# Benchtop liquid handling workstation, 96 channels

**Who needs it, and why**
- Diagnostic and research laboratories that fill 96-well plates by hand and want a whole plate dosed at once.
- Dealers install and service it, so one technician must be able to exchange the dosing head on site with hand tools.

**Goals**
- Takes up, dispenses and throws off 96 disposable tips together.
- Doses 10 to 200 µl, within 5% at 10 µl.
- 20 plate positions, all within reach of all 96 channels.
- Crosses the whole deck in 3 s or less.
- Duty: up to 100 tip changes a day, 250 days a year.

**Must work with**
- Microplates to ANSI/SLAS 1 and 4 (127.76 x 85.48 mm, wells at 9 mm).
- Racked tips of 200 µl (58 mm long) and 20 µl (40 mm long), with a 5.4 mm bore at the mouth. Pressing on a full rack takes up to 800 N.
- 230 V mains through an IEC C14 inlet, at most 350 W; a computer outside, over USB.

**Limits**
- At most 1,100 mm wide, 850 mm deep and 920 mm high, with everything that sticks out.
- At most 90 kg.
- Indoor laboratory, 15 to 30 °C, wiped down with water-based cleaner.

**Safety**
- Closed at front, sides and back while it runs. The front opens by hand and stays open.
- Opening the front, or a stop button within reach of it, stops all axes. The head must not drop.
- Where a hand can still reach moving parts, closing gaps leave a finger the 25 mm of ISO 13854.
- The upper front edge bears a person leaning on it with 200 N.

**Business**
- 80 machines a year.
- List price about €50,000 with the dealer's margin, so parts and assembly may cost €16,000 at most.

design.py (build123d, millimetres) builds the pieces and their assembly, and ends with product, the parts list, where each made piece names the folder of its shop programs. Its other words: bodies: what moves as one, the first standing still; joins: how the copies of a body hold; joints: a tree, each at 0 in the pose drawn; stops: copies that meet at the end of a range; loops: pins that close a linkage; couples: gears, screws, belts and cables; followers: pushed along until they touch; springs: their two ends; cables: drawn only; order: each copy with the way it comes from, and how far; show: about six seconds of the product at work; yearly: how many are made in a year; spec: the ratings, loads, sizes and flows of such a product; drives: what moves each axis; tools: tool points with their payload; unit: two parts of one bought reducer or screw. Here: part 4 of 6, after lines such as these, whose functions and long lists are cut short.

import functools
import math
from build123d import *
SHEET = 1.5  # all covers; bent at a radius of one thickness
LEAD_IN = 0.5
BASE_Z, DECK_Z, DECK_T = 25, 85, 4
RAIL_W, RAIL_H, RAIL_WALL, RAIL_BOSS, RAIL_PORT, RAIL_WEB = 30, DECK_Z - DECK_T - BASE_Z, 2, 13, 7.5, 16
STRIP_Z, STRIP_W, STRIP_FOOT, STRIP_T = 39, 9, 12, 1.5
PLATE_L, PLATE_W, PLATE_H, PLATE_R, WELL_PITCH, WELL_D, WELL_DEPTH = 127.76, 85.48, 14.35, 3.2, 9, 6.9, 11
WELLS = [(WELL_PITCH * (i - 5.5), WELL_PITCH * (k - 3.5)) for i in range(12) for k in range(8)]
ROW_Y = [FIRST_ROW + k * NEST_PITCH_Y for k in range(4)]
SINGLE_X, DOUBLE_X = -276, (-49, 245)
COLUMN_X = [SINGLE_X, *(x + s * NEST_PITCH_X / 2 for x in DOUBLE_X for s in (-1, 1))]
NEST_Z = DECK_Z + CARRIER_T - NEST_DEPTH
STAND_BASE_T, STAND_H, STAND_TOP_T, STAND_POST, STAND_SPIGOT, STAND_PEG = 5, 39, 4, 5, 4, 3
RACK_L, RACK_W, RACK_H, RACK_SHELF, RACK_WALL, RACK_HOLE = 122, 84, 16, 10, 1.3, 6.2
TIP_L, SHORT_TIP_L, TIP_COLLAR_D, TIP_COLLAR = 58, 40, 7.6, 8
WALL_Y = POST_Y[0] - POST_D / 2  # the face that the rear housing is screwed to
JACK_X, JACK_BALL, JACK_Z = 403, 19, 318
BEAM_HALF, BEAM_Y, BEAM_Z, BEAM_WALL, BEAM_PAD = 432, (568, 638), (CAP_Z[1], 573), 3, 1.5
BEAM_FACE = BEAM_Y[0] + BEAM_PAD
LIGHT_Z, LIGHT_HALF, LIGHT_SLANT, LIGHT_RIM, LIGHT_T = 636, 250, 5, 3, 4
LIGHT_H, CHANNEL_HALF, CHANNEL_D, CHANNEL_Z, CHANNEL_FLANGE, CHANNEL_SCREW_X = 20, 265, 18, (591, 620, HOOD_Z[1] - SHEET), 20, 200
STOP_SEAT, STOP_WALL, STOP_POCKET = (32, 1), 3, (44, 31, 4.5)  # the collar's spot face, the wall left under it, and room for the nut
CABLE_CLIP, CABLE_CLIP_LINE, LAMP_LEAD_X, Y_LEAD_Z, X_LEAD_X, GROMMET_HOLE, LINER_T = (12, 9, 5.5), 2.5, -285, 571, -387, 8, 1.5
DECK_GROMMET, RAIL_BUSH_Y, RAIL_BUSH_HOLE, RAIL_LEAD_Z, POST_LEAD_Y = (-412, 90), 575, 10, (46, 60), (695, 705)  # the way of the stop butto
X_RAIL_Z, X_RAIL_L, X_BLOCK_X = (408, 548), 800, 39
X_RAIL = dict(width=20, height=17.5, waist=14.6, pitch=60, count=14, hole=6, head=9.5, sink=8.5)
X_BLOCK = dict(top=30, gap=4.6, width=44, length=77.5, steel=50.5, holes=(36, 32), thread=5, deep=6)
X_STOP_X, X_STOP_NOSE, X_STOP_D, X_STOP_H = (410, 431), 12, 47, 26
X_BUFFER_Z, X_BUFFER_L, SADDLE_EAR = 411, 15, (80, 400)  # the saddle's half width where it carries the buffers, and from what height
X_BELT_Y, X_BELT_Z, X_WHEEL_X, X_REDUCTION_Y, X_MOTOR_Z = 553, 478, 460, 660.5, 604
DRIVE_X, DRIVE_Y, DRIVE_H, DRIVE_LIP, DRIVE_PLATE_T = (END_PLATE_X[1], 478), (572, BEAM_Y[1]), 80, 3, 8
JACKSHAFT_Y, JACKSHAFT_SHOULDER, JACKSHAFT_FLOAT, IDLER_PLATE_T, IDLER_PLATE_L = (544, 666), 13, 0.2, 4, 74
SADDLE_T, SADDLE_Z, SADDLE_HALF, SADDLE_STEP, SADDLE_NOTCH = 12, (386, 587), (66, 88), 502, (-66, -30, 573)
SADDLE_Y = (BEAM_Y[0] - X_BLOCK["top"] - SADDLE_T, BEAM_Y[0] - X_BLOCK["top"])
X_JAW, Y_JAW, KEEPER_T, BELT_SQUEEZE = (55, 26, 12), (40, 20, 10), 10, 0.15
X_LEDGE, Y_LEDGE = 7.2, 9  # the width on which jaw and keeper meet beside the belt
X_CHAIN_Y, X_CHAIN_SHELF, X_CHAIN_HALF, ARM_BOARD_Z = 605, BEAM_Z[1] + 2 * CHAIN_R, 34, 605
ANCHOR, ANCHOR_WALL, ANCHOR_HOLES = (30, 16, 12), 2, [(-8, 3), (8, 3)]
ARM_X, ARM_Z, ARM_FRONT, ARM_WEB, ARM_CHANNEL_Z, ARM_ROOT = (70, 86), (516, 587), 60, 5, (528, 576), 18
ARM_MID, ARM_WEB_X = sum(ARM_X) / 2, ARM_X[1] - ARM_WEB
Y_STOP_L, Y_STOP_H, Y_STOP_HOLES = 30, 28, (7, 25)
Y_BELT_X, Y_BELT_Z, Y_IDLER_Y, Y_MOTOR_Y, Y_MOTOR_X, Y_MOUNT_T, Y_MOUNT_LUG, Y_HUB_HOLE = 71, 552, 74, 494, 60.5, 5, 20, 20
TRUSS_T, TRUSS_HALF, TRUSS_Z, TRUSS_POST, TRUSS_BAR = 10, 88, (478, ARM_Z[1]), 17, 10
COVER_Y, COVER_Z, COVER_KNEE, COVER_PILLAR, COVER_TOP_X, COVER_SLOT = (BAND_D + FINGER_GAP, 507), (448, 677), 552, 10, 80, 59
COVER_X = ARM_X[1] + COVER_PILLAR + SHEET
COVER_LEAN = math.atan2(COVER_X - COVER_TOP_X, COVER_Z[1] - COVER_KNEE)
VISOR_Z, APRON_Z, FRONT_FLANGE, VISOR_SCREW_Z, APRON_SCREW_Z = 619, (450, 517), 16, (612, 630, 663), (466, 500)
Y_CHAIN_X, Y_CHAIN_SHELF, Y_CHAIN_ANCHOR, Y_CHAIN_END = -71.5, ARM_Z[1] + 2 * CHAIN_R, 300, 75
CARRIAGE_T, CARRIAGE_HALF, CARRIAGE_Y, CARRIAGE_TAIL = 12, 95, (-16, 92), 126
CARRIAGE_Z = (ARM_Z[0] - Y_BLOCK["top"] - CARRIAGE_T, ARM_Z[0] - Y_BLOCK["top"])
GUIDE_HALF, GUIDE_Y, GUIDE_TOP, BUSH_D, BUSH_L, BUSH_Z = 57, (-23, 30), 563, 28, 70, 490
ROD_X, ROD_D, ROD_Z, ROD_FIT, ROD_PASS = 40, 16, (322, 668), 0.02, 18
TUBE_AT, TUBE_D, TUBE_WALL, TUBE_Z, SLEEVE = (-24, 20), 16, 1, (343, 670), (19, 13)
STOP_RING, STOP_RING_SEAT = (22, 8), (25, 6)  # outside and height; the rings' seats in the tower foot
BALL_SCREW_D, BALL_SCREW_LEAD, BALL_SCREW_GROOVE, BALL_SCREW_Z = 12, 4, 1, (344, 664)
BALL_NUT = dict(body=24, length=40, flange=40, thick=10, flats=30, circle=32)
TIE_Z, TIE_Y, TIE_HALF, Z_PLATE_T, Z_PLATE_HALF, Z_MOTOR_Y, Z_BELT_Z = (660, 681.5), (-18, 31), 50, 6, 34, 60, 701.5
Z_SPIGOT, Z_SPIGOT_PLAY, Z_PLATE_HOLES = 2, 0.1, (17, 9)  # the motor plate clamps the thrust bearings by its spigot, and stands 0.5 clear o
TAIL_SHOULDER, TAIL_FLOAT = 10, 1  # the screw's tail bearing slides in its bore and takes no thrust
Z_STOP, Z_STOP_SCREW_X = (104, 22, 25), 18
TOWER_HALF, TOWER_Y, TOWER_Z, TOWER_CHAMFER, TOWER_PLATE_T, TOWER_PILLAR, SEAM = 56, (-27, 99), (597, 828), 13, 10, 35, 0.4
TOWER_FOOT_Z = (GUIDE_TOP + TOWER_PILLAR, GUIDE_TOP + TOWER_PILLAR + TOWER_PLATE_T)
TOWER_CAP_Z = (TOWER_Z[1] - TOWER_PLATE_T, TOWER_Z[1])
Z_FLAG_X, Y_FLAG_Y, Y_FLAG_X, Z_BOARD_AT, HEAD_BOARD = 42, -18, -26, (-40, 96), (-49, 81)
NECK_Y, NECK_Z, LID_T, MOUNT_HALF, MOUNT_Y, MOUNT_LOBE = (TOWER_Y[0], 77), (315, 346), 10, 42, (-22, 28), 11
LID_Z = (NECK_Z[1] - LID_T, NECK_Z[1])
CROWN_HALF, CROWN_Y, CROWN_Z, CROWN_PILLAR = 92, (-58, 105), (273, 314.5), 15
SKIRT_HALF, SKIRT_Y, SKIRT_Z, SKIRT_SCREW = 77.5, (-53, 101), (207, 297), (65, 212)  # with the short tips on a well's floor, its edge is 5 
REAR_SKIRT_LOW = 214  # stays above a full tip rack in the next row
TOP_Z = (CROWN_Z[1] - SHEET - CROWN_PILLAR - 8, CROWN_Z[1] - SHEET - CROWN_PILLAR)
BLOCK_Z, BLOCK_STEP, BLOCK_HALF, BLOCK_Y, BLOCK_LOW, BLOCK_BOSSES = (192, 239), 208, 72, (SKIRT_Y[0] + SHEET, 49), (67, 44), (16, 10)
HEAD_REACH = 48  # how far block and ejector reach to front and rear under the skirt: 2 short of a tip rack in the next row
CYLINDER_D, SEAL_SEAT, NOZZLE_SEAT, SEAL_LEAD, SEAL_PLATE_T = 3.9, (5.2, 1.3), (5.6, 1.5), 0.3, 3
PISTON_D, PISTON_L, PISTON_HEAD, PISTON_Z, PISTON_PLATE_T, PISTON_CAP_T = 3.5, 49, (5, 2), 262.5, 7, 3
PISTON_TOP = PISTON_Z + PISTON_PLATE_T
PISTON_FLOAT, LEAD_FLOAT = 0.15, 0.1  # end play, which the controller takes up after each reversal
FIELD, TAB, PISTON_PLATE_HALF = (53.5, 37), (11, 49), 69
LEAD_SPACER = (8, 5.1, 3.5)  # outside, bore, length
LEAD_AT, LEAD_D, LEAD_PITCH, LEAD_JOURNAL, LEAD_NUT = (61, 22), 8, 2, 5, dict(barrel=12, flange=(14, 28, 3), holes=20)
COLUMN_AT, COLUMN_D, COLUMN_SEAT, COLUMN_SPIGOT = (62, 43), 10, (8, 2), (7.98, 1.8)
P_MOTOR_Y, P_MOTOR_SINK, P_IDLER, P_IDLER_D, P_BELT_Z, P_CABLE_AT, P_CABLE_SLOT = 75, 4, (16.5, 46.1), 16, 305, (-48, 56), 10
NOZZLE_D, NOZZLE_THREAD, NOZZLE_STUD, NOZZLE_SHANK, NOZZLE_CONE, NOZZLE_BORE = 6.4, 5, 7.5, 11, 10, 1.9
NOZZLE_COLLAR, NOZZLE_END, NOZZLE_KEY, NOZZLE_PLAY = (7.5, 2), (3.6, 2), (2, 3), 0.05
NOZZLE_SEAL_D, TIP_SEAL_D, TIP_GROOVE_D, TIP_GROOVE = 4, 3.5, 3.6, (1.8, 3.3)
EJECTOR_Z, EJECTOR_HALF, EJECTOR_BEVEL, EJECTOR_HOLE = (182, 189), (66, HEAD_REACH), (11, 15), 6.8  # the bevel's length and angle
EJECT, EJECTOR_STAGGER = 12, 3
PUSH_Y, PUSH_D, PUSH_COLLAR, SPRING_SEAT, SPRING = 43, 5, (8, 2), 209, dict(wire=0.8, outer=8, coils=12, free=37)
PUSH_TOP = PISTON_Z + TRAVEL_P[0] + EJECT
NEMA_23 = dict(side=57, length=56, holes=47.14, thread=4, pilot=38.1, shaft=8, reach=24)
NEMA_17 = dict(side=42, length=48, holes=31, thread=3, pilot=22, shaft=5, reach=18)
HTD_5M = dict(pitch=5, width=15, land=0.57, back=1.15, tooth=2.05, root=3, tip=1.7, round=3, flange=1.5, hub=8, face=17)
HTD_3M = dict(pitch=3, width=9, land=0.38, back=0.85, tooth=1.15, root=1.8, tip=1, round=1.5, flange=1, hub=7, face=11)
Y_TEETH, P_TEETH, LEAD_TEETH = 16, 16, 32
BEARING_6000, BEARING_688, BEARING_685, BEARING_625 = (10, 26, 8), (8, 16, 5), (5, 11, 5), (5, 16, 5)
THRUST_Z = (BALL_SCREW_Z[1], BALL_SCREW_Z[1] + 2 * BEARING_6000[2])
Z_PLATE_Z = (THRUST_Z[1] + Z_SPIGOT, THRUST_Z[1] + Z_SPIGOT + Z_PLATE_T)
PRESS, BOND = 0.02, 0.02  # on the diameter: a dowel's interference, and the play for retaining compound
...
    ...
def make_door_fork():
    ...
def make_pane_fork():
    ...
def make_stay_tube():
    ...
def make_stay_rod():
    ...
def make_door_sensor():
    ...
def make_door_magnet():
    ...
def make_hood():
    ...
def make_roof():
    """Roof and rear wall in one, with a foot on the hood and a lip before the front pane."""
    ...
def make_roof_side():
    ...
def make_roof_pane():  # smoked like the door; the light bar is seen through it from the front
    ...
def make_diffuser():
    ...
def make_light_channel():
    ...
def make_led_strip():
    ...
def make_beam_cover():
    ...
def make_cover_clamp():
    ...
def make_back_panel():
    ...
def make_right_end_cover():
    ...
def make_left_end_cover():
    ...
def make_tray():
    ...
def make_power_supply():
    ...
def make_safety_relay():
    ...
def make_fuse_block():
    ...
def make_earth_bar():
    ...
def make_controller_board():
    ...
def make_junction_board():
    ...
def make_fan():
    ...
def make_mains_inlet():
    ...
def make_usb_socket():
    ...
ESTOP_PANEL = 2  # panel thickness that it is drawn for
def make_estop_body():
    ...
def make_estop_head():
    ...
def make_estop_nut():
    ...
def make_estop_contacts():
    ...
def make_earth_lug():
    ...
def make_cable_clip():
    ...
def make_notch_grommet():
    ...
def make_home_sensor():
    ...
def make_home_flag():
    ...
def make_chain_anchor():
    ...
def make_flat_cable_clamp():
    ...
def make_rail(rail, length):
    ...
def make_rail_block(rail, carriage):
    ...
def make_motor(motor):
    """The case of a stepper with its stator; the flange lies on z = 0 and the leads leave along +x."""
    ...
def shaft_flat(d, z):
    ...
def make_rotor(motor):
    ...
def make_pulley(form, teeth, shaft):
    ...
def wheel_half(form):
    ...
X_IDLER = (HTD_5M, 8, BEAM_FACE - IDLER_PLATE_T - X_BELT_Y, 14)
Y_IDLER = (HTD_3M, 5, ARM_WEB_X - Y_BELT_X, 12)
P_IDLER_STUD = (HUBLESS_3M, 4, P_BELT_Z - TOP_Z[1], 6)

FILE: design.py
def make_belt(belt):
    form = belt.form
    tooth = ((-form["root"] / 2, 0), (-form["tip"] / 2, form["tooth"]), (form["tip"] / 2, form["tooth"]), (form["root"] / 2, 0))
    inside = [belt.point(belt.first + k * belt.step + s, -form["land"] - deep) for k in range(belt.teeth) for s, deep in tooth]
    with BuildPart() as loop:
        with BuildLine() as back:
            for k, wrap in enumerate(belt.wraps):
                start = belt.meets(k)
                ThreePointArc(*(belt.point(start + f * wrap, form["back"]) for f in (0, 0.5, 1)))
                Line(belt.point(start + wrap, form["back"]), belt.point(belt.meets((k + 1) % len(belt.wraps)), form["back"]))
        extrude(Face(back.wire(), [Wire.make_polygon(inside)]).moved(Pos(0, 0, -form["width"] / 2)), amount=form["width"], dir=UP)
    return loop.part


def make_bearing_ring(bearing, outer):
    d, outside, wide = bearing
    with BuildPart() as ring:
        rod(outside if outer else d + 0.32 * (outside - d), (0, wide), lead=0.3 * outer)
        rod(d + 0.36 * (outside - d) if outer else d, (0, wide), mode=Mode.SUBTRACT)
    return ring.part


def make_ball_bush():
    with BuildPart() as bush:
        rod(BUSH_D, (0, BUSH_L), lead=LEAD_IN)
        rod(ROD_D + 0.04, (0, BUSH_L), mode=Mode.SUBTRACT)
    return bush.part


Z_JOURNAL = (THRUST_Z[0], THRUST_Z[1] + 8)
Z_DRIVE_END = Z_BELT_Z + wheel_half(HTD_3M) - 1


def make_ball_screw():
    """The ball track is an eccentric circle that turns once in each lead."""
    r, turns = (BALL_SCREW_D - BALL_SCREW_GROOVE) / 2, round(size(BALL_SCREW_Z) / BALL_SCREW_LEAD)
    section = Face(Wire.make_circle(r, Plane((BALL_SCREW_GROOVE / 2, 0, BALL_SCREW_Z[0]))))
    flank = Solid.extrude_linear_with_rotation(section, (0, 0, BALL_SCREW_Z[0]), (0, 0, BALL_SCREW_LEAD), 360).faces().filter_by(GeomType.PLANE, reverse=True)[0]
    skin = [section, *(flank.moved(Pos(0, 0, k * BALL_SCREW_LEAD)) for k in range(turns)), section.moved(Pos(0, 0, size(BALL_SCREW_Z)))]
    with BuildPart() as screw:
        add(Solid(Shell(skin)).fix())
        rod(TAIL_SHOULDER, (LID_Z[0], BALL_SCREW_Z[0]))
        rod(BEARING_688[0] - BOND, (LID_Z[0] - BEARING_688[2] - 1, LID_Z[0]))
        rod(BEARING_6000[0] - 0.01, Z_JOURNAL)
        rod(NEMA_23["shaft"], (Z_JOURNAL[1], Z_DRIVE_END))
        shaft_flat(NEMA_23["shaft"], (Z_JOURNAL[1], Z_DRIVE_END))
    return screw.part


def make_ball_nut():
    with BuildPart() as nut:
        rod(BALL_NUT["flange"], (0, BALL_NUT["thick"]))
        block(span(BALL_NUT["flange"]), span(BALL_NUT["flats"] / 2), (0, BALL_NUT["thick"]), Mode.INTERSECT)
        rod(BALL_NUT["body"], (BALL_NUT["thick"] - BALL_NUT["length"], 1), lead=LEAD_IN)
        bore(BALL_SCREW_D, BALL_NUT["length"], [(0, 0, BALL_NUT["thick"])])
        bore(THREADS[4][1], BALL_NUT["thick"], level([*BALL_NUT_POINTS, *both_sides([(BALL_NUT["circle"] / 2, 0)])], BALL_NUT["thick"]))
    return nut.part


def make_lock_nut():
    with BuildPart() as nut:
        turned([(5, 0), (7.25, 0), (7.25, 1.5), (9, 1.5), (9, 7), (5, 7)])
        with Locations((0, 0, 7)), PolarLocations(9, 4):
            Box(3, 3, 10, mode=Mode.SUBTRACT)
    return nut.part


def make_stop_sleeve(outside, long):
    with BuildPart() as sleeve:
        rod(outside, (0, long))
        rod(ROD_D - 0.4, (0, long), mode=Mode.SUBTRACT)
    return sleeve.part


def make_lead_screw():
    low, high, top = BLOCK_Z[1], TOP_Z[0], P_BELT_Z + wheel_half(HTD_3M) - 1
    with BuildPart() as screw:
        rod(LEAD_JOURNAL - BOND, (low - BEARING_685[2], top), lead=0.3)
        rod(LEAD_JOURNAL + 1.5, (low, high))
        rod(LEAD_D, (low + 0.5, high - 0.5), lead=LEAD_IN)
        shaft_flat(LEAD_JOURNAL, (TOP_Z[1] - 1, top))
    return screw.part


def make_lead_nut():
    wide, long, thick = LEAD_NUT["flange"]
    with BuildPart() as nut:
        prism(Plane.XY, rectangle(span(wide / 2), span(long / 2), 5), (0, thick))
        rod(LEAD_NUT["barrel"], (-PISTON_PLATE_T, 1), lead=0.3)
        bore(LEAD_D, thick + PISTON_PLATE_T, [(0, 0, thick)])
        bore(THREADS[3][1], thick, [(0, y, thick) for y in span(LEAD_NUT["holes"] / 2)])
    return nut.part


def make_o_ring(inside):
    with BuildPart() as ring:
        Torus(inside / 2 + 0.5, 0.5)
    return ring.part


def make_cable_bush(hole, wall):
    r = hole / 2
    with BuildPart() as bush:
        turned([(r - 1, -wall), (r + 0.2, -wall), (r + 0.2, 0), (r + 2, 0), (r + 2, 1.5), (r - 1, 1.5, 1)])
    return bush.part


# ---------------------------------------------------------------- X axis


def make_x_stop():  # reaches past the blocks to meet the saddle's buffer
    with BuildPart() as stop:
        prism(Plane.XY, [(0, 0), (0, -X_STOP_D), (X_STOP_NOSE, -X_STOP_D), (size(X_STOP_X), 0, 1)], span(X_STOP_H / 2))
        clear(X_STOP_SCREWS, at=X_STOP_AT)
    return stop.part


def make_drive_block():
    axis = [(X_WHEEL_X, DRIVE_Y[1], X_BELT_Z)]
    with BuildPart() as housing:
        along_y(rectangle(DRIVE_X, span(DRIVE_H / 2, X_BELT_Z), 2), DRIVE_Y)
        bore(BEARING_6000[1], size(DRIVE_Y) - DRIVE_LIP, axis, FRONT, LEAD_IN)
        bore(BEARING_6000[1] - 4, size(DRIVE_Y), axis, FRONT)
        clear(DRIVE_SCREWS)
        tap(DRIVE_PLATE_SCREWS)
    return housing.part


def pilot_slot(motor, u, v):
    """Room for a motor's pilot, with 1.5 each way to tension its belt."""
    r = motor["pilot"] / 2 + 0.1
    return rectangle(span(r, u), span(r + 1.5, v), r)


def make_x_motor_plate():
    low, knee, narrow, wide = X_BELT_Z - 24, BEAM_Z[1] + 1, X_WHEEL_X - DRIVE_X[0] - 0.5, NEMA_23["side"] / 2 + 2
    half = [(narrow, low, 4), (narrow, knee, 3.5), (wide, knee, 3), (wide, X_MOTOR_Z + wide + 2, 4)]
    with BuildPart() as plate:
        along_y([(X_WHEEL_X + p[0], *p[1:]) for p in symmetric(half)], (DRIVE_Y[1], DRIVE_Y[1] + DRIVE_PLATE_T), [pilot_slot(NEMA_23, X_WHEEL_X, X_MOTOR_Z)])
        bore(BEARING_6000[1] - 4, DRIVE_PLATE_T, [(X_WHEEL_X, DRIVE_Y[1], X_BELT_Z)], REAR)
        clear(DRIVE_PLATE_SCREWS, X_MOTOR_SCREWS)
    return plate.part


JACKSHAFT_SEATS = [X_BELT_Y - y for y in (DRIVE_Y[1] - JACKSHAFT_FLOAT - BEARING_6000[2], DRIVE_Y[0] + DRIVE_LIP + BEARING_6000[2])]
JACKSHAFT_ENDS = [X_BELT_Y - y for y in JACKSHAFT_Y[::-1]]


def jackshaft_profile():
    (low, high), (a, b), r = JACKSHAFT_ENDS, JACKSHAFT_SEATS, (BEARING_6000[0] - BOND) / 2
    return [(0, low), (r - LEAD_IN, low), (r, low + LEAD_IN), (r, a), (JACKSHAFT_SHOULDER / 2, a), (JACKSHAFT_SHOULDER / 2, b), (r, b), (r, high - LEAD_IN), (r - LEAD_IN, high), (0, high)]


JACKSHAFT_FLATS = [(JACKSHAFT_ENDS[0], JACKSHAFT_SEATS[0] - BEARING_6000[2] - 4), (JACKSHAFT_SEATS[1] + BEARING_6000[2] + 2, JACKSHAFT_ENDS[1])]


def make_jackshaft():
    with BuildPart() as shaft:
        turned(jackshaft_profile())
        for z in JACKSHAFT_FLATS:
            shaft_flat(BEARING_6000[0], z)
    return shaft.part


def make_idler_plate():
    tip, root = -X_WHEEL_X - 14, IDLER_PLATE_L - X_WHEEL_X - 14
    with BuildPart() as plate:
        along_y([(tip, X_BELT_Z - 14, 6), (-BEAM_HALF, X_BELT_Z - DRIVE_H / 2, 6), (root, X_BELT_Z - DRIVE_H / 2, 3), (root, X_BELT_Z + DRIVE_H / 2, 3), (-BEAM_HALF, X_BELT_Z + DRIVE_H / 2, 6), (tip, X_BELT_Z + 14, 6)], (BEAM_FACE - IDLER_PLATE_T, BEAM_FACE))
        bore(X_IDLER[1] + 0.4, IDLER_PLATE_T, [(-X_WHEEL_X, BEAM_FACE, X_BELT_Z)], FRONT)
        clear(IDLER_PLATE_SCREWS)
    return plate.part


def make_saddle():
    (low, high), (narrow, wide), (ear, lobe) = SADDLE_Z, SADDLE_HALF, SADDLE_EAR
    outline = symmetric([(narrow, low, 3), (narrow, lobe, 7), (ear, lobe, 1), (ear, SADDLE_STEP - 20, 12), (wide, SADDLE_STEP, 6), (wide, high, 3)])
    notch = [(SADDLE_NOTCH[1], high, 2), (SADDLE_NOTCH[1], SADDLE_NOTCH[2], 5), (SADDLE_NOTCH[0], SADDLE_NOTCH[2], 5), (SADDLE_NOTCH[0], high, 2)]  # for the cables
    with BuildPart() as saddle:
        along_y(outline[:6] + notch + outline[6:], SADDLE_Y)
        clear(SADDLE_SCREWS, X_JAW_SCREWS, ARM_SCREWS)
        ream(ARM_DOWELS, True)
        tap(X_CHAIN_SCREWS, through=SADDLE_T)
        tap(X_BUFFERS)
    return saddle.part


def jaw_grooves(sizes, form):
    """Where a jaw's grooves lie along it, and their depth."""
    count = round(sizes[0] / form["pitch"])
    return [form["pitch"] * (k - (count - 1) / 2) for k in range(count)], form["tooth"] + BELT_SQUEEZE


def jaw(sizes, form):
    """A bar whose round grooves take the belt's teeth without play."""
    (long, wide, high), (grooves, deep) = sizes, jaw_grooves(sizes, form)
    prism(Plane.XY, rectangle(span(long / 2), span(wide / 2)), (0, high))
    with BuildSketch(Plane.XZ) as section:
        with Locations(*[(x, 0) for x in grooves]):
            SlotOverall(2 * deep, form["round"], rotation=90)
    extrude(section.sketch, amount=wide, both=True, mode=Mode.SUBTRACT)


def keeper(sizes, ledge, gap):
    """The bar on a belt's back; the clamp's screws draw the jaw down on to its ledge, which limits the squeeze."""
    long, wide, _ = sizes
    block(span(long / 2), span(wide / 2), (0, KEEPER_T))
    block(span(long / 2), (-wide / 2, ledge - wide / 2), (KEEPER_T, KEEPER_T + gap))


def make_x_belt_jaw():
    with BuildPart() as bar:
        jaw(X_JAW, HTD_5M)
        tap(X_JAW_SCREWS, X_FLAG_SCREWS, at=[X_JAW_AT])
        tap(X_CLAMP_SCREWS, at=[X_JAW_AT], through=X_JAW[2])
    return bar.part


def make_x_belt_keeper():
    with BuildPart() as bar:
        keeper(X_JAW, X_LEDGE, X_CLAMP_GAP)
        clear(X_CLAMP_SCREWS, at=[X_KEEPER_AT])
    return bar.part


def make_x_chain_bracket():
    with BuildPart() as bracket:
        prism(Plane.YZ, folded([(X_CHAIN_Y + ANCHOR[1], X_CHAIN_SHELF), (SADDLE_Y[1], X_CHAIN_SHELF), (SADDLE_Y[1], SADDLE_NOTCH[2])]), span(X_CHAIN_HALF))
        clear(X_CHAIN_SCREWS)
        clinch(X_ANCHOR_SCREWS[1], ARM_PILLARS)
    return bracket.part


# ---------------------------------------------------------------- Y axis


def arm_beam():
    """The right beam of the arm: a channel that opens inward, solid at the root."""
    prism(Plane.YZ, rectangle((ARM_FRONT, SADDLE_Y[0]), ARM_Z), ARM_X)
    prism(Plane.YZ, rectangle((0, SADDLE_Y[0] - ARM_ROOT), ARM_CHANNEL_Z, 12), (ARM_X[0], ARM_WEB_X), mode=Mode.SUBTRACT)


def arm_beam_holes():
    tap(ARM_SCREWS, TRUSS_SCREWS, Y_RAIL_SCREWS, COVER_PILLARS)
    tap(Y_STOP_SCREWS, through=ARM_CHANNEL_Z[0] - ARM_Z[0])
    ream(ARM_DOWELS, False)


def make_right_arm_beam():
    with BuildPart() as beam:
        arm_beam()
        arm_beam_holes()
        clear(Y_MOUNT_SCREWS)
        bore(Y_HUB_HOLE, ARM_WEB, [(ARM_WEB_X, Y_MOTOR_Y, Y_BELT_Z)], RIGHT)  # the pulley's hub turns in here, so that the belt runs close to the motor's bearing
        r = Y_IDLER[1] / 2 + 0.1
        prism(Plane.YZ, rectangle(span(r + 3, Y_IDLER_Y), span(r, Y_IDLER_Z), r), ARM_X, mode=Mode.SUBTRACT)  # the idler slides here to tension the belt
    return beam.part


def make_left_arm_beam():
    with BuildPart() as right:
        arm_beam()
    with BuildPart() as beam:
        add(right.part.mirror(Plane.YZ))
        arm_beam_holes()
        tap(Y_SENSOR_SCREWS, through=ARM_WEB)
        tap(Y_ANCHOR_SCREWS[0], through=ARM_Z[1] - ARM_CHANNEL_Z[1])
    return beam.part


def make_y_stop():  # ends the rail, and meets a rear buffer of the carriage plate
    with BuildPart() as stop:
        prism(Plane.XY, rectangle(span(size(ARM_X) / 2), (0, Y_STOP_L), 1), (-Y_STOP_H, 0))
        clear(Y_STOP_SCREWS, at=Y_STOP_AT[:1])
    return stop.part


def make_end_truss():
    """Ties the free ends of the beams, and meets the carriage plate's front buffers with its posts; its diagonals cross at 45 degrees."""
    half, high, gap, middle = TRUSS_HALF - TRUSS_POST, size(TRUSS_Z) / 2 - TRUSS_BAR, TRUSS_BAR / math.sqrt(2), mid(TRUSS_Z)
    windows = [[(0, middle + s * gap, 3), (gap - high, middle + s * high, 3), (high - gap, middle + s * high, 3)] for s in (-1, 1)]
    windows += [[(s * gap, middle, 3), (s * (high + gap), middle - high, 3), (s * half, middle - high, 3), (s * half, middle + high, 3), (s * (high + gap), middle + high, 3)] for s in (-1, 1)]
    with BuildPart() as truss:
        along_y(rectangle(span(TRUSS_HALF), TRUSS_Z, 3), (ARM_FRONT - TRUSS_T, ARM_FRONT), windows)
        clear(TRUSS_SCREWS)
    return truss.part


def make_y_motor_mount():
    with BuildPart() as mount:
        prism(Plane.YZ, rectangle(span(30, Y_MOTOR_Y), ARM_Z, 3), (Y_MOTOR_X, Y_MOTOR_X + Y_MOUNT_T))
        for z in ((ARM_Z[0], ARM_CHANNEL_Z[0]), (ARM_CHANNEL_Z[1], ARM_Z[1])):
            prism(Plane.YZ, rectangle(span(Y_MOUNT_LUG / 2, Y_MOTOR_Y), z), (Y_MOTOR_X, ARM_X[0]))
        bore(NEMA_23["pilot"] + 0.1, Y_MOUNT_T, [(Y_MOTOR_X, Y_MOTOR_Y, Y_BELT_Z)], RIGHT, LEAD_IN)
        clear(Y_MOTOR_SCREWS)
        tap(Y_MOUNT_SCREWS, through=ARM_X[0] - Y_MOTOR_X)
    return mount.part


def make_right_arm_cover():
    with BuildPart() as cover:
        along_y(folded([(COVER_X, COVER_Z[0]), (COVER_X, COVER_KNEE), (COVER_TOP_X, COVER_Z[1]), (COVER_SLOT, COVER_Z[1])]), COVER_Y)
        clear(COVER_SCREWS, VISOR_SCREWS, APRON_SCREWS)
    return cover.part


def make_left_arm_cover():
    return mirrored(make_right_arm_cover())


def front_plate(low, high, lean, ear=0):
    """A front plate of the arm, with a flange inside each side cover; ear: how far the flanges reach below it."""
    face, edge = COVER_Y[0], cover_x(low) - SHEET / math.cos(lean)
    length, inset = (high - low) / math.cos(lean), 2 * SHEET
    side = Plane((edge, 0, low), x_dir=(math.cos(lean), 0, math.sin(lean)), z_dir=(-math.sin(lean), 0, math.cos(lean)))
    with BuildPart() as flange:
        prism(side, folded([(-2 * inset, face), (0, face), (0, face + FRONT_FLANGE)]), (1, length))
        if ear:
            prism(side, rectangle((-SHEET, 0), (face + 3 * SHEET, face + FRONT_FLANGE)), (-ear, 1))
    ends = [side.from_local_coords((-inset, 0, s)) for s in (1, length)]
    with BuildPart() as plate:
        along_y(symmetric([(p.X, p.Z) for p in ends]), (face, face + SHEET))
        add([flange.part, flange.part.mirror(Plane.YZ)])
    return plate.part


def make_arm_visor():
    with BuildPart() as visor:
        add(front_plate(VISOR_Z, COVER_Z[1] - 2 * SHEET, COVER_LEAN, VISOR_Z - VISOR_SCREW_Z[0] + 6))
        clinch(VISOR_SCREWS)
    return visor.part


def make_arm_apron():
    with BuildPart() as apron:
        add(front_plate(*APRON_Z, 0))
        clinch(APRON_SCREWS)
    return apron.part

def make_carriage_plate():
    tail, nose = GUIDE_HALF + 2, [(GUIDE_HALF, GUIDE_Y[0], 3), (GUIDE_HALF + 7, CARRIAGE_Y[0], 9)]
    with BuildPart() as plate:
        prism(Plane.XY, symmetric([*nose, (CARRIAGE_HALF, CARRIAGE_Y[0], 3), (CARRIAGE_HALF, CARRIAGE_Y[1], 3), (tail, CARRIAGE_Y[1], 9), (tail, CARRIAGE_TAIL, 3)]), CARRIAGE_Z,
              [rectangle((-16, tail - 9), (GUIDE_Y[1] + 8, CARRIAGE_TAIL - 10), 9)])
        bore(BUSH_D, CARRIAGE_Z[1] - BUSH_Z, level(ROD_POINTS, CARRIAGE_Z[1]), lead=LEAD_IN)
        bore(ROD_D + 1, CARRIAGE_T, level([*ROD_POINTS, TUBE_AT, (0, 0)], CARRIAGE_Z[1]))
        clear(CARRIAGE_SCREWS, GUIDE_SCREWS)
        tap(Z_PILLARS, *Y_BUFFERS)
        tap(Z_STOP_SCREWS, through=CARRIAGE_T)
        ream(CARRIAGE_DOWELS, True)
    return plate.part


def make_z_stop():  # the rods' sleeves meet it at the top of the stroke
    long, wide, high = Z_STOP
    with BuildPart() as stop:
        prism(Plane.XY, rectangle(span(long / 2), span(wide / 2), 3), (CARRIAGE_Z[0] - high, CARRIAGE_Z[0]))
        bore(ROD_D + 0.5, high, level([*ROD_POINTS, (0, 0)], CARRIAGE_Z[0]))
        clear(Z_STOP_SCREWS)
    return stop.part


def make_guide_block():
    with BuildPart() as guide:
        prism(Plane.XY, rectangle(span(GUIDE_HALF), GUIDE_Y, 2), (CARRIAGE_Z[1], GUIDE_TOP))
        bore(BUSH_D, BUSH_Z + BUSH_L - CARRIAGE_Z[1], level(ROD_POINTS, CARRIAGE_Z[1]), UP, LEAD_IN)
        bore(ROD_D + 1, GUIDE_TOP, level([*ROD_POINTS, TUBE_AT, (0, 0)], GUIDE_TOP))
        bore(BALL_NUT["body"] + 0.04, BALL_NUT["length"] - BALL_NUT["thick"] + 2, [(0, 0, GUIDE_TOP)], lead=LEAD_IN)
        tap(GUIDE_SCREWS, BALL_NUT_SCREWS, TOWER_PILLARS, Y_KEEPER_SCREWS, Y_CHAIN_SCREWS, Y_FLAG_SCREWS)
    return guide.part


def make_y_belt_jaw():
    with BuildPart() as bar:
        jaw(Y_JAW, HTD_3M)
        clear(Y_CLAMP_SCREWS, at=[Y_JAW_AT])
    return bar.part


def make_y_belt_keeper():
    with BuildPart() as bar:
        keeper(Y_JAW, Y_LEDGE, Y_CLAMP_GAP)
        clear(Y_KEEPER_SCREWS, at=[Y_KEEPER_AT])
        tap(Y_CLAMP_SCREWS, at=[Y_KEEPER_AT], through=KEEPER_T + Y_CLAMP_GAP)
    return bar.part


def make_y_chain_bracket():
    shelf, foot, neck = span(ANCHOR[0] / 2, Y_CHAIN_END), (GUIDE_Y[1] - 16, GUIDE_Y[1]), Y_CHAIN_SHELF - 20
    with BuildPart() as bracket:
        along_y(folded([(-GUIDE_HALF, neck), (-GUIDE_HALF, Y_CHAIN_SHELF), (Y_CHAIN_X - ANCHOR[1] / 2, Y_CHAIN_SHELF)]), shelf)
        prism(Plane.YZ, [(foot[0], 518, 2), (foot[1] + 4, 518, 2), (shelf[1], neck - 15), (shelf[1], neck), (shelf[0], neck), (foot[0], 552, 5)], (-GUIDE_HALF - SHEET, -GUIDE_HALF))
        clear(Y_CHAIN_SCREWS)
        clinch(Y_ANCHOR_SCREWS[1])
    return bracket.part


# ---------------------------------------------------------------- Z axis and tower


def tower_plate(y):
    """The outline inside two half shells."""
    return octagon(TOWER_HALF - SHEET, (y[0] + SHEET, y[1] - SHEET), TOWER_CHAMFER - SHEET * (2 - math.sqrt(2)), 2)


def half_shell(depth, z):
    front = -depth / 2
    prism(Plane.XY, folded(symmetric([(-TOWER_HALF, -SEAM / 2), (-TOWER_HALF, front + TOWER_CHAMFER), (TOWER_CHAMFER - TOWER_HALF, front)])), z)


def make_tower_shell():
    with BuildPart() as shell:
        half_shell(size(TOWER_Y), TOWER_Z)
        clear(*TOWER_SCREWS, at=TOWER_AT[:1])
    return shell.part


def make_tower_foot():
    left, right, front, rear, nose = 4 - TOWER_HALF, TOWER_HALF - 6, TIE_Y[1] - 1, TOWER_Y[1] - 8, -NEMA_23["side"] / 2 - 1
    window = [(left, front, 2.7), (right, front, 4), (right, rear - 18, 4), (right - 17, rear, 4), (nose, rear, 2.7), (nose, FLAT_WALL_Y), (left, FLAT_WALL_Y, 2.7)]
    with BuildPart() as foot:
        prism(Plane.XY, tower_plate(TOWER_Y), TOWER_FOOT_Z, [window])
        bore(ROD_PASS, TOWER_PLATE_T, level([*ROD_POINTS, TUBE_AT, (0, 0)], TOWER_FOOT_Z[1]))
        bore(*STOP_RING_SEAT, level(ROD_POINTS, TOWER_FOOT_Z[1]), lead=LEAD_IN)  # the stop rings land here, 2 before the tie bar would
        clear(TOWER_FOOT_SCREWS, FLAT_CLAMP_SCREWS[0])
        tap(TOWER_SCREWS[0])
    return foot.part


def make_tower_cap():
    with BuildPart() as cap:
        prism(Plane.XY, tower_plate(TOWER_Y), TOWER_CAP_Z)
        prism(Plane.XY, rectangle(span(Z_FLAG_X - 8), span(size(TOWER_Y) / 2 - 12, mid(TOWER_Y)), 9), (TOWER_CAP_Z[0], TOWER_CAP_Z[1] - 3), mode=Mode.SUBTRACT)
        tap(TOWER_SCREWS[1], Z_SENSOR_SCREWS)
    return cap.part


def make_z_rod():
    with BuildPart() as bar:
        rod(ROD_D, ROD_Z, lead=LEAD_IN)
        tap(ROD_TOP_SCREWS, ROD_FOOT_SCREWS, at=[Pos(ROD_X, 0, 0)])
    return bar.part


def make_cable_tube():
    with BuildPart() as tube:
        rod(TUBE_D, TUBE_Z)
        rod(TUBE_D - 2 * TUBE_WALL, TUBE_Z, mode=Mode.SUBTRACT)
    return tube.part


def make_tie_bar():
    with BuildPart() as bar:
        prism(Plane.XY, symmetric([(TIE_HALF - 8, TIE_Y[0], 4), (TIE_HALF + 1, TIE_Y[0] + 9, 4), (TIE_HALF + 1, TIE_Y[1], 2)]), TIE_Z)
        bore(BEARING_6000[1], TIE_Z[1] - THRUST_Z[0], [(0, 0, TIE_Z[1])], lead=LEAD_IN)
        bore(BEARING_6000[1] - 4, size(TIE_Z), [(0, 0, TIE_Z[1])])
        bore(ROD_D + ROD_FIT, ROD_Z[1] - TIE_Z[0], level(ROD_POINTS, TIE_Z[0]), UP, LEAD_IN)
        bore(TUBE_D + 0.2, TUBE_Z[1] - TIE_Z[0], [(*TUBE_AT, TIE_Z[0])], UP, LEAD_IN)
        bore(TUBE_D - 2 * TUBE_WALL, size(TIE_Z), [(*TUBE_AT, TIE_Z[1])])
        clear(ROD_TOP_SCREWS)
        tap(Z_PLATE_SCREWS, Z_FLAG_SCREWS, FLAT_CLAMP_SCREWS[1])
    return bar.part


def make_z_motor_plate():  # its spigot clamps the outer rings of the screw's bearing pair
    top = Z_PLATE_Z[1]
    with BuildPart() as plate:
        prism(Plane.XY, rectangle(span(Z_PLATE_HALF), (TIE_Y[0], Z_MOTOR_Y + 32), 4), Z_PLATE_Z, [pilot_slot(NEMA_23, 0, Z_MOTOR_Y)])
        rod(BEARING_6000[1] - Z_SPIGOT_PLAY, (THRUST_Z[1], top))
        bore(BEARING_6000[1] - 4, top - THRUST_Z[1], [(0, 0, top)])
        bore(TUBE_D - 2 * TUBE_WALL, Z_PLATE_T, [(*TUBE_AT, top)])
        clear(Z_PLATE_SCREWS, Z_MOTOR_SCREWS)
    return plate.part


# ---------------------------------------------------------------- head


def make_head_mount():
    with BuildPart() as mount:
        lobe = [(MOUNT_HALF, -MOUNT_LOBE - 4, 9), (ROD_X + MOUNT_LOBE, -MOUNT_LOBE + 4, 9), (ROD_X + MOUNT_LOBE, MOUNT_LOBE - 4, 9), (MOUNT_HALF, MOUNT_LOBE + 4, 9)]
        prism(Plane.XY, symmetric([(MOUNT_HALF, MOUNT_Y[0], 3), *lobe, (MOUNT_HALF, MOUNT_Y[1], 3)]), (TOP_Z[1], LID_Z[0]))
        prism(Plane.XY, rectangle(span(TUBE_D / 2, TUBE_AT[0]), (TUBE_AT[1] - TUBE_D / 2, 2 * MOUNT_Y[1]), 7), (TOP_Z[1], LID_Z[0]), mode=Mode.SUBTRACT)  # the head's lead goes straight up into the tube here, its small plug first
        bore(ROD_D + ROD_FIT, LID_Z[0] - ROD_Z[0], level(ROD_POINTS, LID_Z[0]), lead=LEAD_IN)
        bore(BEARING_688[1], BEARING_688[2] + TAIL_FLOAT, [(0, 0, LID_Z[0])], lead=LEAD_IN)
        clear(MOUNT_SCREWS, ROD_FOOT_SCREWS)
        ream(MOUNT_DOWELS, False)
        tap(LID_SCREWS)
    return mount.part


def make_neck_lid():
    with BuildPart() as lid:
        prism(Plane.XY, tower_plate(NECK_Y), LID_Z)
        bore(ROD_D + 0.4, LID_T, level(ROD_POINTS, LID_Z[1]))
        bore(TUBE_D + 0.2, LID_Z[1] - TUBE_Z[0], [(*TUBE_AT, LID_Z[1])], lead=LEAD_IN)
        bore(TUBE_D - 2 * TUBE_WALL, LID_T, [(*TUBE_AT, LID_Z[1])])
        bore(BEARING_688[1] + 0.5, LID_T, [(0, 0, LID_Z[1])], lead=LEAD_IN)  # the tail bearing passes through on its screw
        bore(COUNTERBORE[5], LID_T, level(MOUNT_POINTS, LID_Z[1]))  # the head is unscrewed through these
        clear(LID_SCREWS)
        tap(NECK_SCREWS, NECK_SIDE_SCREWS)
    return lid.part


def make_neck_shell():
    with BuildPart() as shell:
        half_shell(size(NECK_Y), NECK_Z)
        clear(NECK_SCREWS, NECK_SIDE_SCREWS, at=NECK_AT[:1])
    return shell.part


CROWN_GAP = TOWER_HALF - 3  # half the width of the opening under the neck


def make_head_crown():
    """The wide cover over the pulleys, with its front flange carried out to close the corners. It is open at the rear, and slides off to the front."""
    (low, top), (front, rear), bend = CROWN_Z, CROWN_Y, 2 * SHEET
    with BuildPart() as crown:
        along_y(folded([(CROWN_HALF, low), (CROWN_HALF, top), (-CROWN_HALF, top), (-CROWN_HALF, low)]), (front + bend, rear - SHEET - SEAM))
        prism(Plane.YZ, folded([(0, top), (front, top), (front, low)]), span(CROWN_HALF - bend))
        block(span(CROWN_HALF), (front, front + SHEET), (low, top - bend - SHEET))
        prism(Plane.XY, octagon(CROWN_GAP, (NECK_Y[0] + 3, 2 * rear), TOWER_CHAMFER - 5, 3), span(SHEET, top), mode=Mode.SUBTRACT)
        clear(CROWN_SCREWS)
    return crown.part


def make_rear_crown():  # closes the crown behind the neck
    (low, top), rear, tongue = CROWN_Z, CROWN_Y[1], CROWN_GAP - SEAM
    with BuildPart() as cover:
        block(span(CROWN_HALF), (rear - SHEET, rear), CROWN_Z)
        block(span(tongue + 2 * SHEET), (rear - SHEET, rear), (top - 3 * SHEET, top), Mode.SUBTRACT)  # bend reliefs
        prism(Plane.YZ, folded([(rear, low), (rear, top), (NECK_Y[1] - 3, top)]), span(tongue))
        clear(CROWN_SCREWS)
    return cover.part


def skirt(way, low):
    """The front (-1) or rear (1) half of the cover round the pistons."""
    face, seam = SKIRT_Y[way > 0], mid(SKIRT_Y) + way * SEAM / 2
    prism(Plane.XY, folded([(way * SKIRT_HALF, seam), (way * SKIRT_HALF, face), (-way * SKIRT_HALF, face), (-way * SKIRT_HALF, seam)]), (low, SKIRT_Z[1]))
    clear(SKIRT_TOP_SCREWS)


def make_front_skirt():
    with BuildPart() as cover:
        skirt(-1, SKIRT_Z[0])
        clear(SKIRT_LOW_SCREWS)
    return cover.part


def make_rear_skirt():
    with BuildPart() as cover:
        skirt(1, REAR_SKIRT_LOW)
    return cover.part


def make_head_top_plate():
    with BuildPart() as plate:
        prism(Plane.XY, rectangle(span(SKIRT_HALF - SHEET), (SKIRT_Y[0] + SHEET, SKIRT_Y[1] - SHEET), 3), TOP_Z, [pilot_slot(NEMA_17, 0, P_MOTOR_Y)])
        bore(BEARING_625[1] + BOND, BEARING_625[2], level(LEAD_POINTS, TOP_Z[0]), UP, 0.3)
        bore(BEARING_625[1] - 3, size(TOP_Z), level(LEAD_POINTS, TOP_Z[1]))
        r = P_CABLE_SLOT / 2  # the head's lead is laid in from the side with its plug on, and the rear skirt shuts it in
        prism(Plane.XY, rectangle((-2 * SKIRT_HALF, P_CABLE_AT[0] + r), span(r, P_CABLE_AT[1]), r), TOP_Z, mode=Mode.SUBTRACT)
        bay = NEMA_17["side"] / 2 + 1  # the motor is sunk, so that the belt runs close to its bearing
        prism(Plane.XY, rectangle(span(bay), (P_MOTOR_Y - bay - 1, 2 * P_MOTOR_Y), 4.5), (TOP_Z[0], TOP_Z[0] + P_MOTOR_SINK), mode=Mode.SUBTRACT)
        bore(*COLUMN_SEAT, level(COLUMN_POINTS, TOP_Z[0]), UP)
        bore(P_IDLER_STUD[1], size(TOP_Z), level(both_sides([P_IDLER]), TOP_Z[1]))  # M4 for the idlers
        clear(COLUMN_SCREWS, P_MOTOR_SCREWS)
        ream(MOUNT_DOWELS, True)
        tap(MOUNT_SCREWS, CROWN_PILLARS, HEAD_PILLARS, P_SENSOR_SCREWS, through=size(TOP_Z))
        tap(SKIRT_TOP_SCREWS)
    return plate.part


def make_bearing_spacer():  # between a lead pulley and the inner ring of its bearing
    outside, hole, length = LEAD_SPACER
    with BuildPart() as spacer:
        rod(outside, (0, length))
        bore(hole, length, [(0, 0, length)])
    return spacer.part


def head_column_profile():
    """Its spigots centre the top plate's bearings over those of the block."""
    r, (d, long), low, high = COLUMN_D / 2, COLUMN_SPIGOT, BLOCK_Z[1], TOP_Z[0]
    return [(0, low - long), (d / 2 - 0.3, low - long), (d / 2, low - long + 0.3), (d / 2, low), (r, low), (r, high), (d / 2, high), (d / 2, high + long - 0.3), (d / 2 - 0.3, high + long), (0, high + long)]


def make_head_column():
    with BuildPart() as column:
        turned(head_column_profile())
        bore(THREADS[4][1], TOP_Z[1], [(0, 0, TOP_Z[1])])
    return column.part


def tabbed(x, y, tab, r):
    """A rectangle with a tab in the middle of its front and rear edges, for the ejector's rods."""
    return symmetric([(tab[0], -tab[1], r), (tab[0], -y, 3.5), (x, -y, r), (x, y, r), (tab[0], y, 3.5), (tab[0], tab[1], r)])


NOZZLE_TAP = NOZZLE_STUD + 1.5


def make_cylinder_block():
    low, top = BLOCK_Z
    with BuildPart() as cylinders:
        prism(Plane.XY, rectangle(span(BLOCK_HALF), BLOCK_Y, 3), (BLOCK_STEP, top))
        with BuildSketch(Plane.XY.offset(low)) as foot:
            RectangleRounded(2 * BLOCK_LOW[0], 2 * BLOCK_LOW[1], 4)
            for way, d in zip((-1, 1), BLOCK_BOSSES):
                with Locations((0, way * (HEAD_REACH - d / 2))):
                    Circle(d / 2)
            fillet([v for v in foot.vertices() if abs(v.X) < BLOCK_BOSSES[0] and abs(abs(v.Y) - BLOCK_LOW[1]) < 0.01], 4.5)
        extrude(amount=BLOCK_STEP - low)
        core = (NOZZLE_THREAD - THREADS[NOZZLE_THREAD][0]) / 2
        channel = [(0, low), (NOZZLE_SEAT[0] / 2 + SEAL_LEAD, low), (NOZZLE_SEAT[0] / 2, low + SEAL_LEAD), (NOZZLE_SEAT[0] / 2, low + NOZZLE_SEAT[1]), (NOZZLE_THREAD / 2, low + NOZZLE_SEAT[1]), (NOZZLE_THREAD / 2, low + NOZZLE_TAP), (core, low + NOZZLE_TAP), (core, low + NOZZLE_TAP + 2),
                   (CYLINDER_D / 2, low + NOZZLE_TAP + 2), (CYLINDER_D / 2, top - SEAL_SEAT[1]), (SEAL_SEAT[0] / 2, top - SEAL_SEAT[1]), (SEAL_SEAT[0] / 2, top), (0, top)]
        turned(channel, level(WELLS, 0), Mode.SUBTRACT)
        bore(BEARING_685[1], BEARING_685[2] + LEAD_FLOAT, level(LEAD_POINTS, top), lead=0.3)
        bore(BEARING_685[1] - 2.5, BEARING_685[2] + 1, level(LEAD_POINTS, top))
        bore(SPRING["outer"] + 1, top - SPRING_SEAT, level(PUSH_POINTS, top), lead=LEAD_IN)
        bore(PUSH_D + 0.1, size(BLOCK_Z), level(PUSH_POINTS, top))
        bore(*COLUMN_SEAT, level(COLUMN_POINTS, top))
        tap(SEAL_SCREWS, COLUMN_SCREWS, SKIRT_LOW_SCREWS)
    return cylinders.part


def make_seal_plate():
    top = BLOCK_Z[1] + SEAL_PLATE_T
    with BuildPart() as plate:
        prism(Plane.XY, tabbed(*FIELD, TAB, 2), (BLOCK_Z[1], top))
        bore(CYLINDER_D, SEAL_PLATE_T, level(WELLS, top))
        bore(PUSH_D + 0.3, SEAL_PLATE_T, level(PUSH_POINTS, top))
        clear(SEAL_SCREWS)
    return plate.part


def nozzle_profile():
    """From the tip end up: a cone that guides the tip, with the groove for the O-ring that seals and holds it; shank and collar; an M5 stud with its own O-ring. The collar bears at z = 0."""
    def cone(depth):
        return tip_bore(depth) - NOZZLE_PLAY, -NOZZLE_SHANK - depth

    upper, lower = (cone(depth) for depth in TIP_GROOVE)
    shank, collar, neck, stud = NOZZLE_D / 2, NOZZLE_COLLAR[0] / 2, NOZZLE_SEAL_D / 2, NOZZLE_THREAD / 2
    nose = [(NOZZLE_END[0] / 2, -NOZZLE_SHANK - NOZZLE_CONE), cone(NOZZLE_CONE - NOZZLE_END[1]), lower, (TIP_GROOVE_D / 2, lower[1]), (TIP_GROOVE_D / 2, upper[1]), upper, cone(0)]
    body = [(shank, -NOZZLE_SHANK), (shank, -NOZZLE_COLLAR[1]), (collar, -NOZZLE_COLLAR[1]), (collar, 0)]
    return [*nose, *body, (neck, 0), (neck, NOZZLE_SEAT[1]), (stud, NOZZLE_SEAT[1]), (stud, NOZZLE_STUD - 0.5), (stud - 0.5, NOZZLE_STUD)]


def make_nozzle():
    outside = nozzle_profile()
    end = outside[0][1]
    with BuildPart() as nozzle:
        turned([(0, end), *outside, (0, NOZZLE_STUD)])
        bore(NOZZLE_BORE, NOZZLE_STUD - end, [(0, 0, NOZZLE_STUD)])
        hexagon(NOZZLE_KEY[0], (end, end + NOZZLE_KEY[1]), Mode.SUBTRACT)
    return nozzle.part


def piston_profile(r):
    return [(0, -PISTON_L), (r - 0.4, -PISTON_L), (r, 1 - PISTON_L), (r, -PISTON_HEAD[1]), (PISTON_HEAD[0] / 2, -PISTON_HEAD[1]), (PISTON_HEAD[0] / 2, 0), (0, 0)]


def make_piston():
    with BuildPart() as piston:
        turned(piston_profile(PISTON_D / 2))
    return piston.part


def make_piston_plate():  # the pistons float in it and find their seals
    with BuildPart() as plate:
        prism(Plane.XY, tabbed(PISTON_PLATE_HALF, FIELD[1], TAB, 2), (PISTON_Z, PISTON_TOP))
        bore(PISTON_D + 0.2, PISTON_PLATE_T, level(WELLS, PISTON_TOP))
        bore(PISTON_HEAD[0] + 0.3, PISTON_HEAD[1] + PISTON_FLOAT, level(WELLS, PISTON_TOP))
        bore(LEAD_NUT["barrel"] + 0.2, PISTON_PLATE_T, level(LEAD_POINTS, PISTON_TOP), lead=0.3)
        tap(PISTON_CAP_SCREWS, LEAD_NUT_SCREWS, through=PISTON_PLATE_T)
        tap(P_FLAG_SCREWS)
    return plate.part


def make_piston_cap():
    with BuildPart() as cap:
        prism(Plane.XY, rectangle(span(FIELD[0]), span(FIELD[1]), 2), (PISTON_TOP, PISTON_TOP + PISTON_CAP_T))
        clear(PISTON_CAP_SCREWS)
    return cap.part


def make_ejector_plate():
    """It strips the four middle rows of tips first; pockets over the outer rows hold those back until the first have left their seals."""
    (low, top), (half, deep), (run, angle) = EJECTOR_Z, EJECTOR_HALF, EJECTOR_BEVEL
    with BuildPart() as plate:
        prism(Plane.XY, rectangle(span(half), span(deep), 4), EJECTOR_Z)
        along_y(symmetric([(half - run, low), (half, low + run * math.tan(math.radians(angle))), (half, top)]), span(deep), mode=Mode.INTERSECT)
        for y in span(3 * WELL_PITCH):
            prism(Plane.XY, rectangle(span(6 * WELL_PITCH), span(WELL_PITCH, y), WELL_PITCH / 2), (low, low + EJECTOR_STAGGER), mode=Mode.SUBTRACT)
        bore(EJECTOR_HOLE, size(EJECTOR_Z), level(WELLS, top), lead=0.3)
        clear(EJECTOR_SCREWS)
    return plate.part


def push_rod_profile():
    r, collar, low = PUSH_D / 2, PUSH_COLLAR[0] / 2, BLOCK_Z[1] - PUSH_COLLAR[1]
    return [(0, EJECTOR_Z[1]), (r - 0.3, EJECTOR_Z[1]), (r, EJECTOR_Z[1] + 0.3), (r, low), (collar, low), (collar, BLOCK_Z[1]), (r, BLOCK_Z[1]), (r, PUSH_TOP - LEAD_IN), (r - LEAD_IN, PUSH_TOP), (0, PUSH_TOP)]


def make_push_rod():
    with BuildPart() as pusher:
        turned(push_rod_profile())
        tap(EJECTOR_SCREWS, at=[Pos(*PUSH_POINTS[0], 0)])
    return pusher.part


SPRING_FITTED = BLOCK_Z[1] - PUSH_COLLAR[1] - SPRING_SEAT


def make_ejector_spring():
    with BuildPart() as spring:
        rod(SPRING["outer"], (0, SPRING_FITTED))
        rod(SPRING["outer"] - 2 * SPRING["wire"], (0, SPRING_FITTED), mode=Mode.SUBTRACT)
    return spring.part


# ---------------------------------------------------------------- assembly


def placed(piece, places, link=Location()):
    return [link * place * piece for place in places]


def at(points, z=0):
    return [Pos(*p, z) for p in points]


def behind(motor, length):
    return motor * Pos(0, 0, -length)


BALL_SCREW_AT = Z_PULLEY_AT[0] * Pos(0, 0, -Z_BELT_Z)
JACK_BEARING_AT = [X_BELT.centre(0) * Pos(0, 0, z) for z in (JACKSHAFT_SEATS[0] - BEARING_6000[2], JACKSHAFT_SEATS[1])]
THRUST_BEARING_AT = [Pos(0, 0, z) for z in (THRUST_Z[0], mid(THRUST_Z))]
TAIL_BEARING_AT = [Pos(0, 0, LID_Z[0] - BEARING_688[2])]
LOWER_BEARING_AT, UPPER_BEARING_AT = at(LEAD_POINTS, BLOCK_Z[1] - BEARING_685[2]), at(LEAD_POINTS, TOP_Z[0])
P_IDLER_AT = [P_BELT.centre(k) for k in (3, 5)]

if __name__ == "__main__":
    assembly = Compound(children=[
        *placed(make_cross_rail(), CROSS_RAIL_AT),  # Cross rail
        SIDE_RAIL_AT[0] * make_left_side_rail(),  # Left side rail-1
        SIDE_RAIL_AT[1] * make_side_rail(),  # Side rail-1
        *placed(make_foot(), at(FEET)),  # Foot
        make_fascia(),  # Fascia-1
        Pos(0, 0, STRIP_Z) * make_slot_cover(),  # Slot cover-1
        *placed(make_fascia_cap(), FASCIA_CAP_AT),  # Fascia cap
        make_deck(),  # Deck-1
        Pos(SINGLE_X, 0, DECK_Z) * make_single_carrier(),  # Single carrier-1
        *placed(make_double_carrier(), [Pos(x, 0, DECK_Z) for x in DOUBLE_X]),  # Double carrier

        *placed(make_stand_base(), STAND_AT),  # Stand base
        *placed(make_stand_post(), [stand * post for stand in STAND_AT for post in at(STAND_POSTS, STAND_BASE_T)]),  # Stand post
        *placed(make_stand_top(), STAND_AT, Pos(0, 0, STAND_BASE_T + STAND_H)),  # Stand top
        *placed(make_tip_rack(), RACK_AT),  # Tip rack
        Pos(0, 0, RACK_SHELF) * RACK_AT[0] * make_tip_refill(TIP_L),  # Clear tip refill-1
        Pos(0, 0, RACK_SHELF) * RACK_AT[1] * make_tip_refill(SHORT_TIP_L),  # Black tip refill-1
        *placed(make_microplate(), PLATE_AT),  # Microplate
        Pos(COLUMN_X[0], ROW_Y[2], NEST_Z) * make_reservoir(),  # Reservoir-1
        *placed(make_post(), POST_AT),  # Post
        make_left_post_cap(),  # Left post cap-1
        make_right_post_cap(),  # Right post cap-1
        *placed(make_levelling_screw(), at(JACKS, JACK_Z)),  # Levelling screw
        make_beam(),  # Beam-1
        make_left_end_plate(),  # Left end plate-1
        make_right_end_plate(),  # Right end plate-1
        make_guide_strip(),  # Guide strip-1
        make_left_upright(),  # Left upright-1
        make_right_upright(),  # Right upright-1
        SIDE_BAND_AT[0] * make_left_side_band(),  # Left side band-1
        SIDE_BAND_AT[1] * make_side_band(),  # Side band-1
        make_front_band(),  # Front band-1
        SIDE_BAND_AT[0] * make_left_corner_plug(),  # Left corner plug-1
        SIDE_BAND_AT[1] * make_corner_plug(),  # Corner plug-1
        *placed(make_brace(), SIDE_BAND_AT),  # Brace
        *placed(make_side_pane(), PANE_AT),  # Side pane
        *placed(make_pane_clip(), POST_CLIP_AT + DECK_CLIP_AT),  # Pane clip
        make_door(),  # Door-1
        *placed(make_hinge_fixed_leaf(), HINGE_AT),  # Hinge fixed leaf
        *placed(make_hinge_door_leaf(), HINGE_AT),  # Hinge door leaf
        HANDLE_AT * make_handle(),  # Handle-1
        *placed(make_door_fork(), DOOR_FORK_AT),  # Door fork
        *placed(make_pane_fork(), PANE_FORK_AT),  # Pane fork
        *placed(make_stay_tube(), PANE_FORK_AT),  # Gas spring tube
        *placed(make_stay_rod(), DOOR_FORK_AT),  # Gas spring rod
        DOOR_SENSOR_AT * make_door_sensor(),  # Door sensor-1
        DOOR_MAGNET_AT * make_door_magnet(),  # Door magnet-1
        make_hood(),  # Hood-1
        make_roof(),  # Roof-1
        *placed(make_roof_side(), ROOF_SIDE_AT),  # Roof side
        make_roof_pane(),  # Roof pane-1
        make_diffuser(),  # Diffuser-1
        make_light_channel(),  # Light channel-1
        Pos(0, WALL_Y + CHANNEL_D - SHEET, LIGHT_Z) * make_led_strip(),  # LED strip-1
        make_beam_cover(),  # Beam cover-1
        *placed(make_cover_clamp(), COVER_CLAMP_AT),  # Cover clamp
        make_back_panel(),  # Back panel-1
        make_left_end_cover(),  # Left end cover-1
        make_right_end_cover(),  # Right end cover-1
        make_tray(),  # Tray-1
        SUPPLY_PLACE * make_power_supply(),  # Power supply-1
        RELAY_PLACE * make_safety_relay(),  # Safety relay-1
        FUSE_PLACE * make_fuse_block(),  # Fuse block-1
        EARTH_BAR_PLACE * make_earth_bar(),  # Earth bar-1
        MAIN_BOARD_PLACE * make_controller_board(),  # Controller board-1
        *placed(make_junction_board(), [ARM * ARM_BOARD_AT, HEAD * Z_BOARD_PLACE, HEAD * HEAD_BOARD_AT]),  # Junction board
        FAN_PLACE * make_fan(),  # Fan-1
        INLET_PLACE * make_mains_inlet(),  # Mains inlet-1
        USB_PLACE * make_usb_socket(),  # USB socket-1
        STOP_PLACE * make_estop_body(),  # Stop button body-1
        STOP_PLACE * make_estop_head(),  # Stop button head-1
        STOP_PLACE * Pos(0, 0, ESTOP_PANEL - STOP_WALL) * make_estop_nut(),  # Stop button nut-1
        STOP_PLACE * make_estop_contacts(),  # Stop button contacts-1
        *placed(make_earth_lug(), [*COVER_LUG_AT, FRAME_LUG_AT]),  # Earth lug
        *placed(make_cable_clip(), [*(ARM * place for place in ARM_CLIP_AT), *HOOD_CLIP_AT, *sum(RAIL_CLIP_AT + POST_LEAD_CLIP_AT, [])]),  # Cable clip
        X_GROMMET_AT * make_cable_bush(GROMMET_HOLE, BEAM_WALL),  # Beam grommet-1
        DECK_GROMMET_AT * make_cable_bush(GROMMET_HOLE, DECK_T),  # Deck grommet-1
        RAIL_BUSH_AT * make_cable_bush(RAIL_BUSH_HOLE, RAIL_WEB),  # Rail bush-1
        *placed(make_flat_cable_clamp(), FLAT_CLAMP_AT, HEAD),  # Flat cable clamp
        ARM * make_notch_grommet(),  # Notch grommet-1
        *placed(make_home_sensor(), [X_SENSOR_AT, ARM * Y_SENSOR_AT, HEAD * Z_SENSOR_AT, HEAD * P_SENSOR_AT]),  # Home sensor
        *placed(make_home_flag(), [ARM * X_FLAG_AT, HEAD * Y_FLAG_AT, HEAD * Z_FLAG_AT, HEAD * P_FLAG_AT]),  # Home flag
        *placed(make_chain_anchor(), [X_ANCHOR_AT[0], ARM * X_ANCHOR_AT[1], ARM * Y_ANCHOR_AT[0], HEAD * Y_ANCHOR_AT[1]]),  # Chain anchor
        *placed(make_rail(X_RAIL, X_RAIL_L), X_RAIL_AT),  # X rail
        *placed(make_rail_block(X_RAIL, X_BLOCK), X_BLOCK_AT, ARM),  # X rail block
        *placed(make_x_stop(), X_STOP_AT),  # X stop
        make_drive_block(),  # Drive block-1
        make_x_motor_plate(),  # X motor plate-1
        X_PULLEY_AT * make_jackshaft(),  # Jackshaft-1
        *placed(make_bearing_ring(BEARING_6000, False), JACK_BEARING_AT),  # Jackshaft bearing inner
        *placed(make_bearing_ring(BEARING_6000, True), JACK_BEARING_AT),  # Jackshaft bearing outer
        X_PULLEY_AT * make_pulley(HTD_5M, 20, 10),  # X pulley-1
        X_BIG_PULLEY_AT * make_pulley(HTD_3M, 60, 10),  # Reduction pulley-1
        *placed(make_pulley(HTD_3M, 20, 8), [X_MOTOR_PULLEY_AT, HEAD * Z_PULLEY_AT[1], HEAD * Z_PULLEY_AT[0]]),  # Small pulley
        ARM * Y_PULLEY_AT * make_pulley(HTD_3M, Y_TEETH, 8),  # Y motor pulley-1
        *placed(make_motor(NEMA_23), [X_MOTOR_AT, ARM * Y_MOTOR_AT]),  # Axis motor
        *placed(make_rotor(NEMA_23), [X_MOTOR_PULLEY_AT * X_MOTOR_DROP, ARM * Y_PULLEY_AT * FLIP * Y_MOTOR_DROP]),  # Axis motor rotor
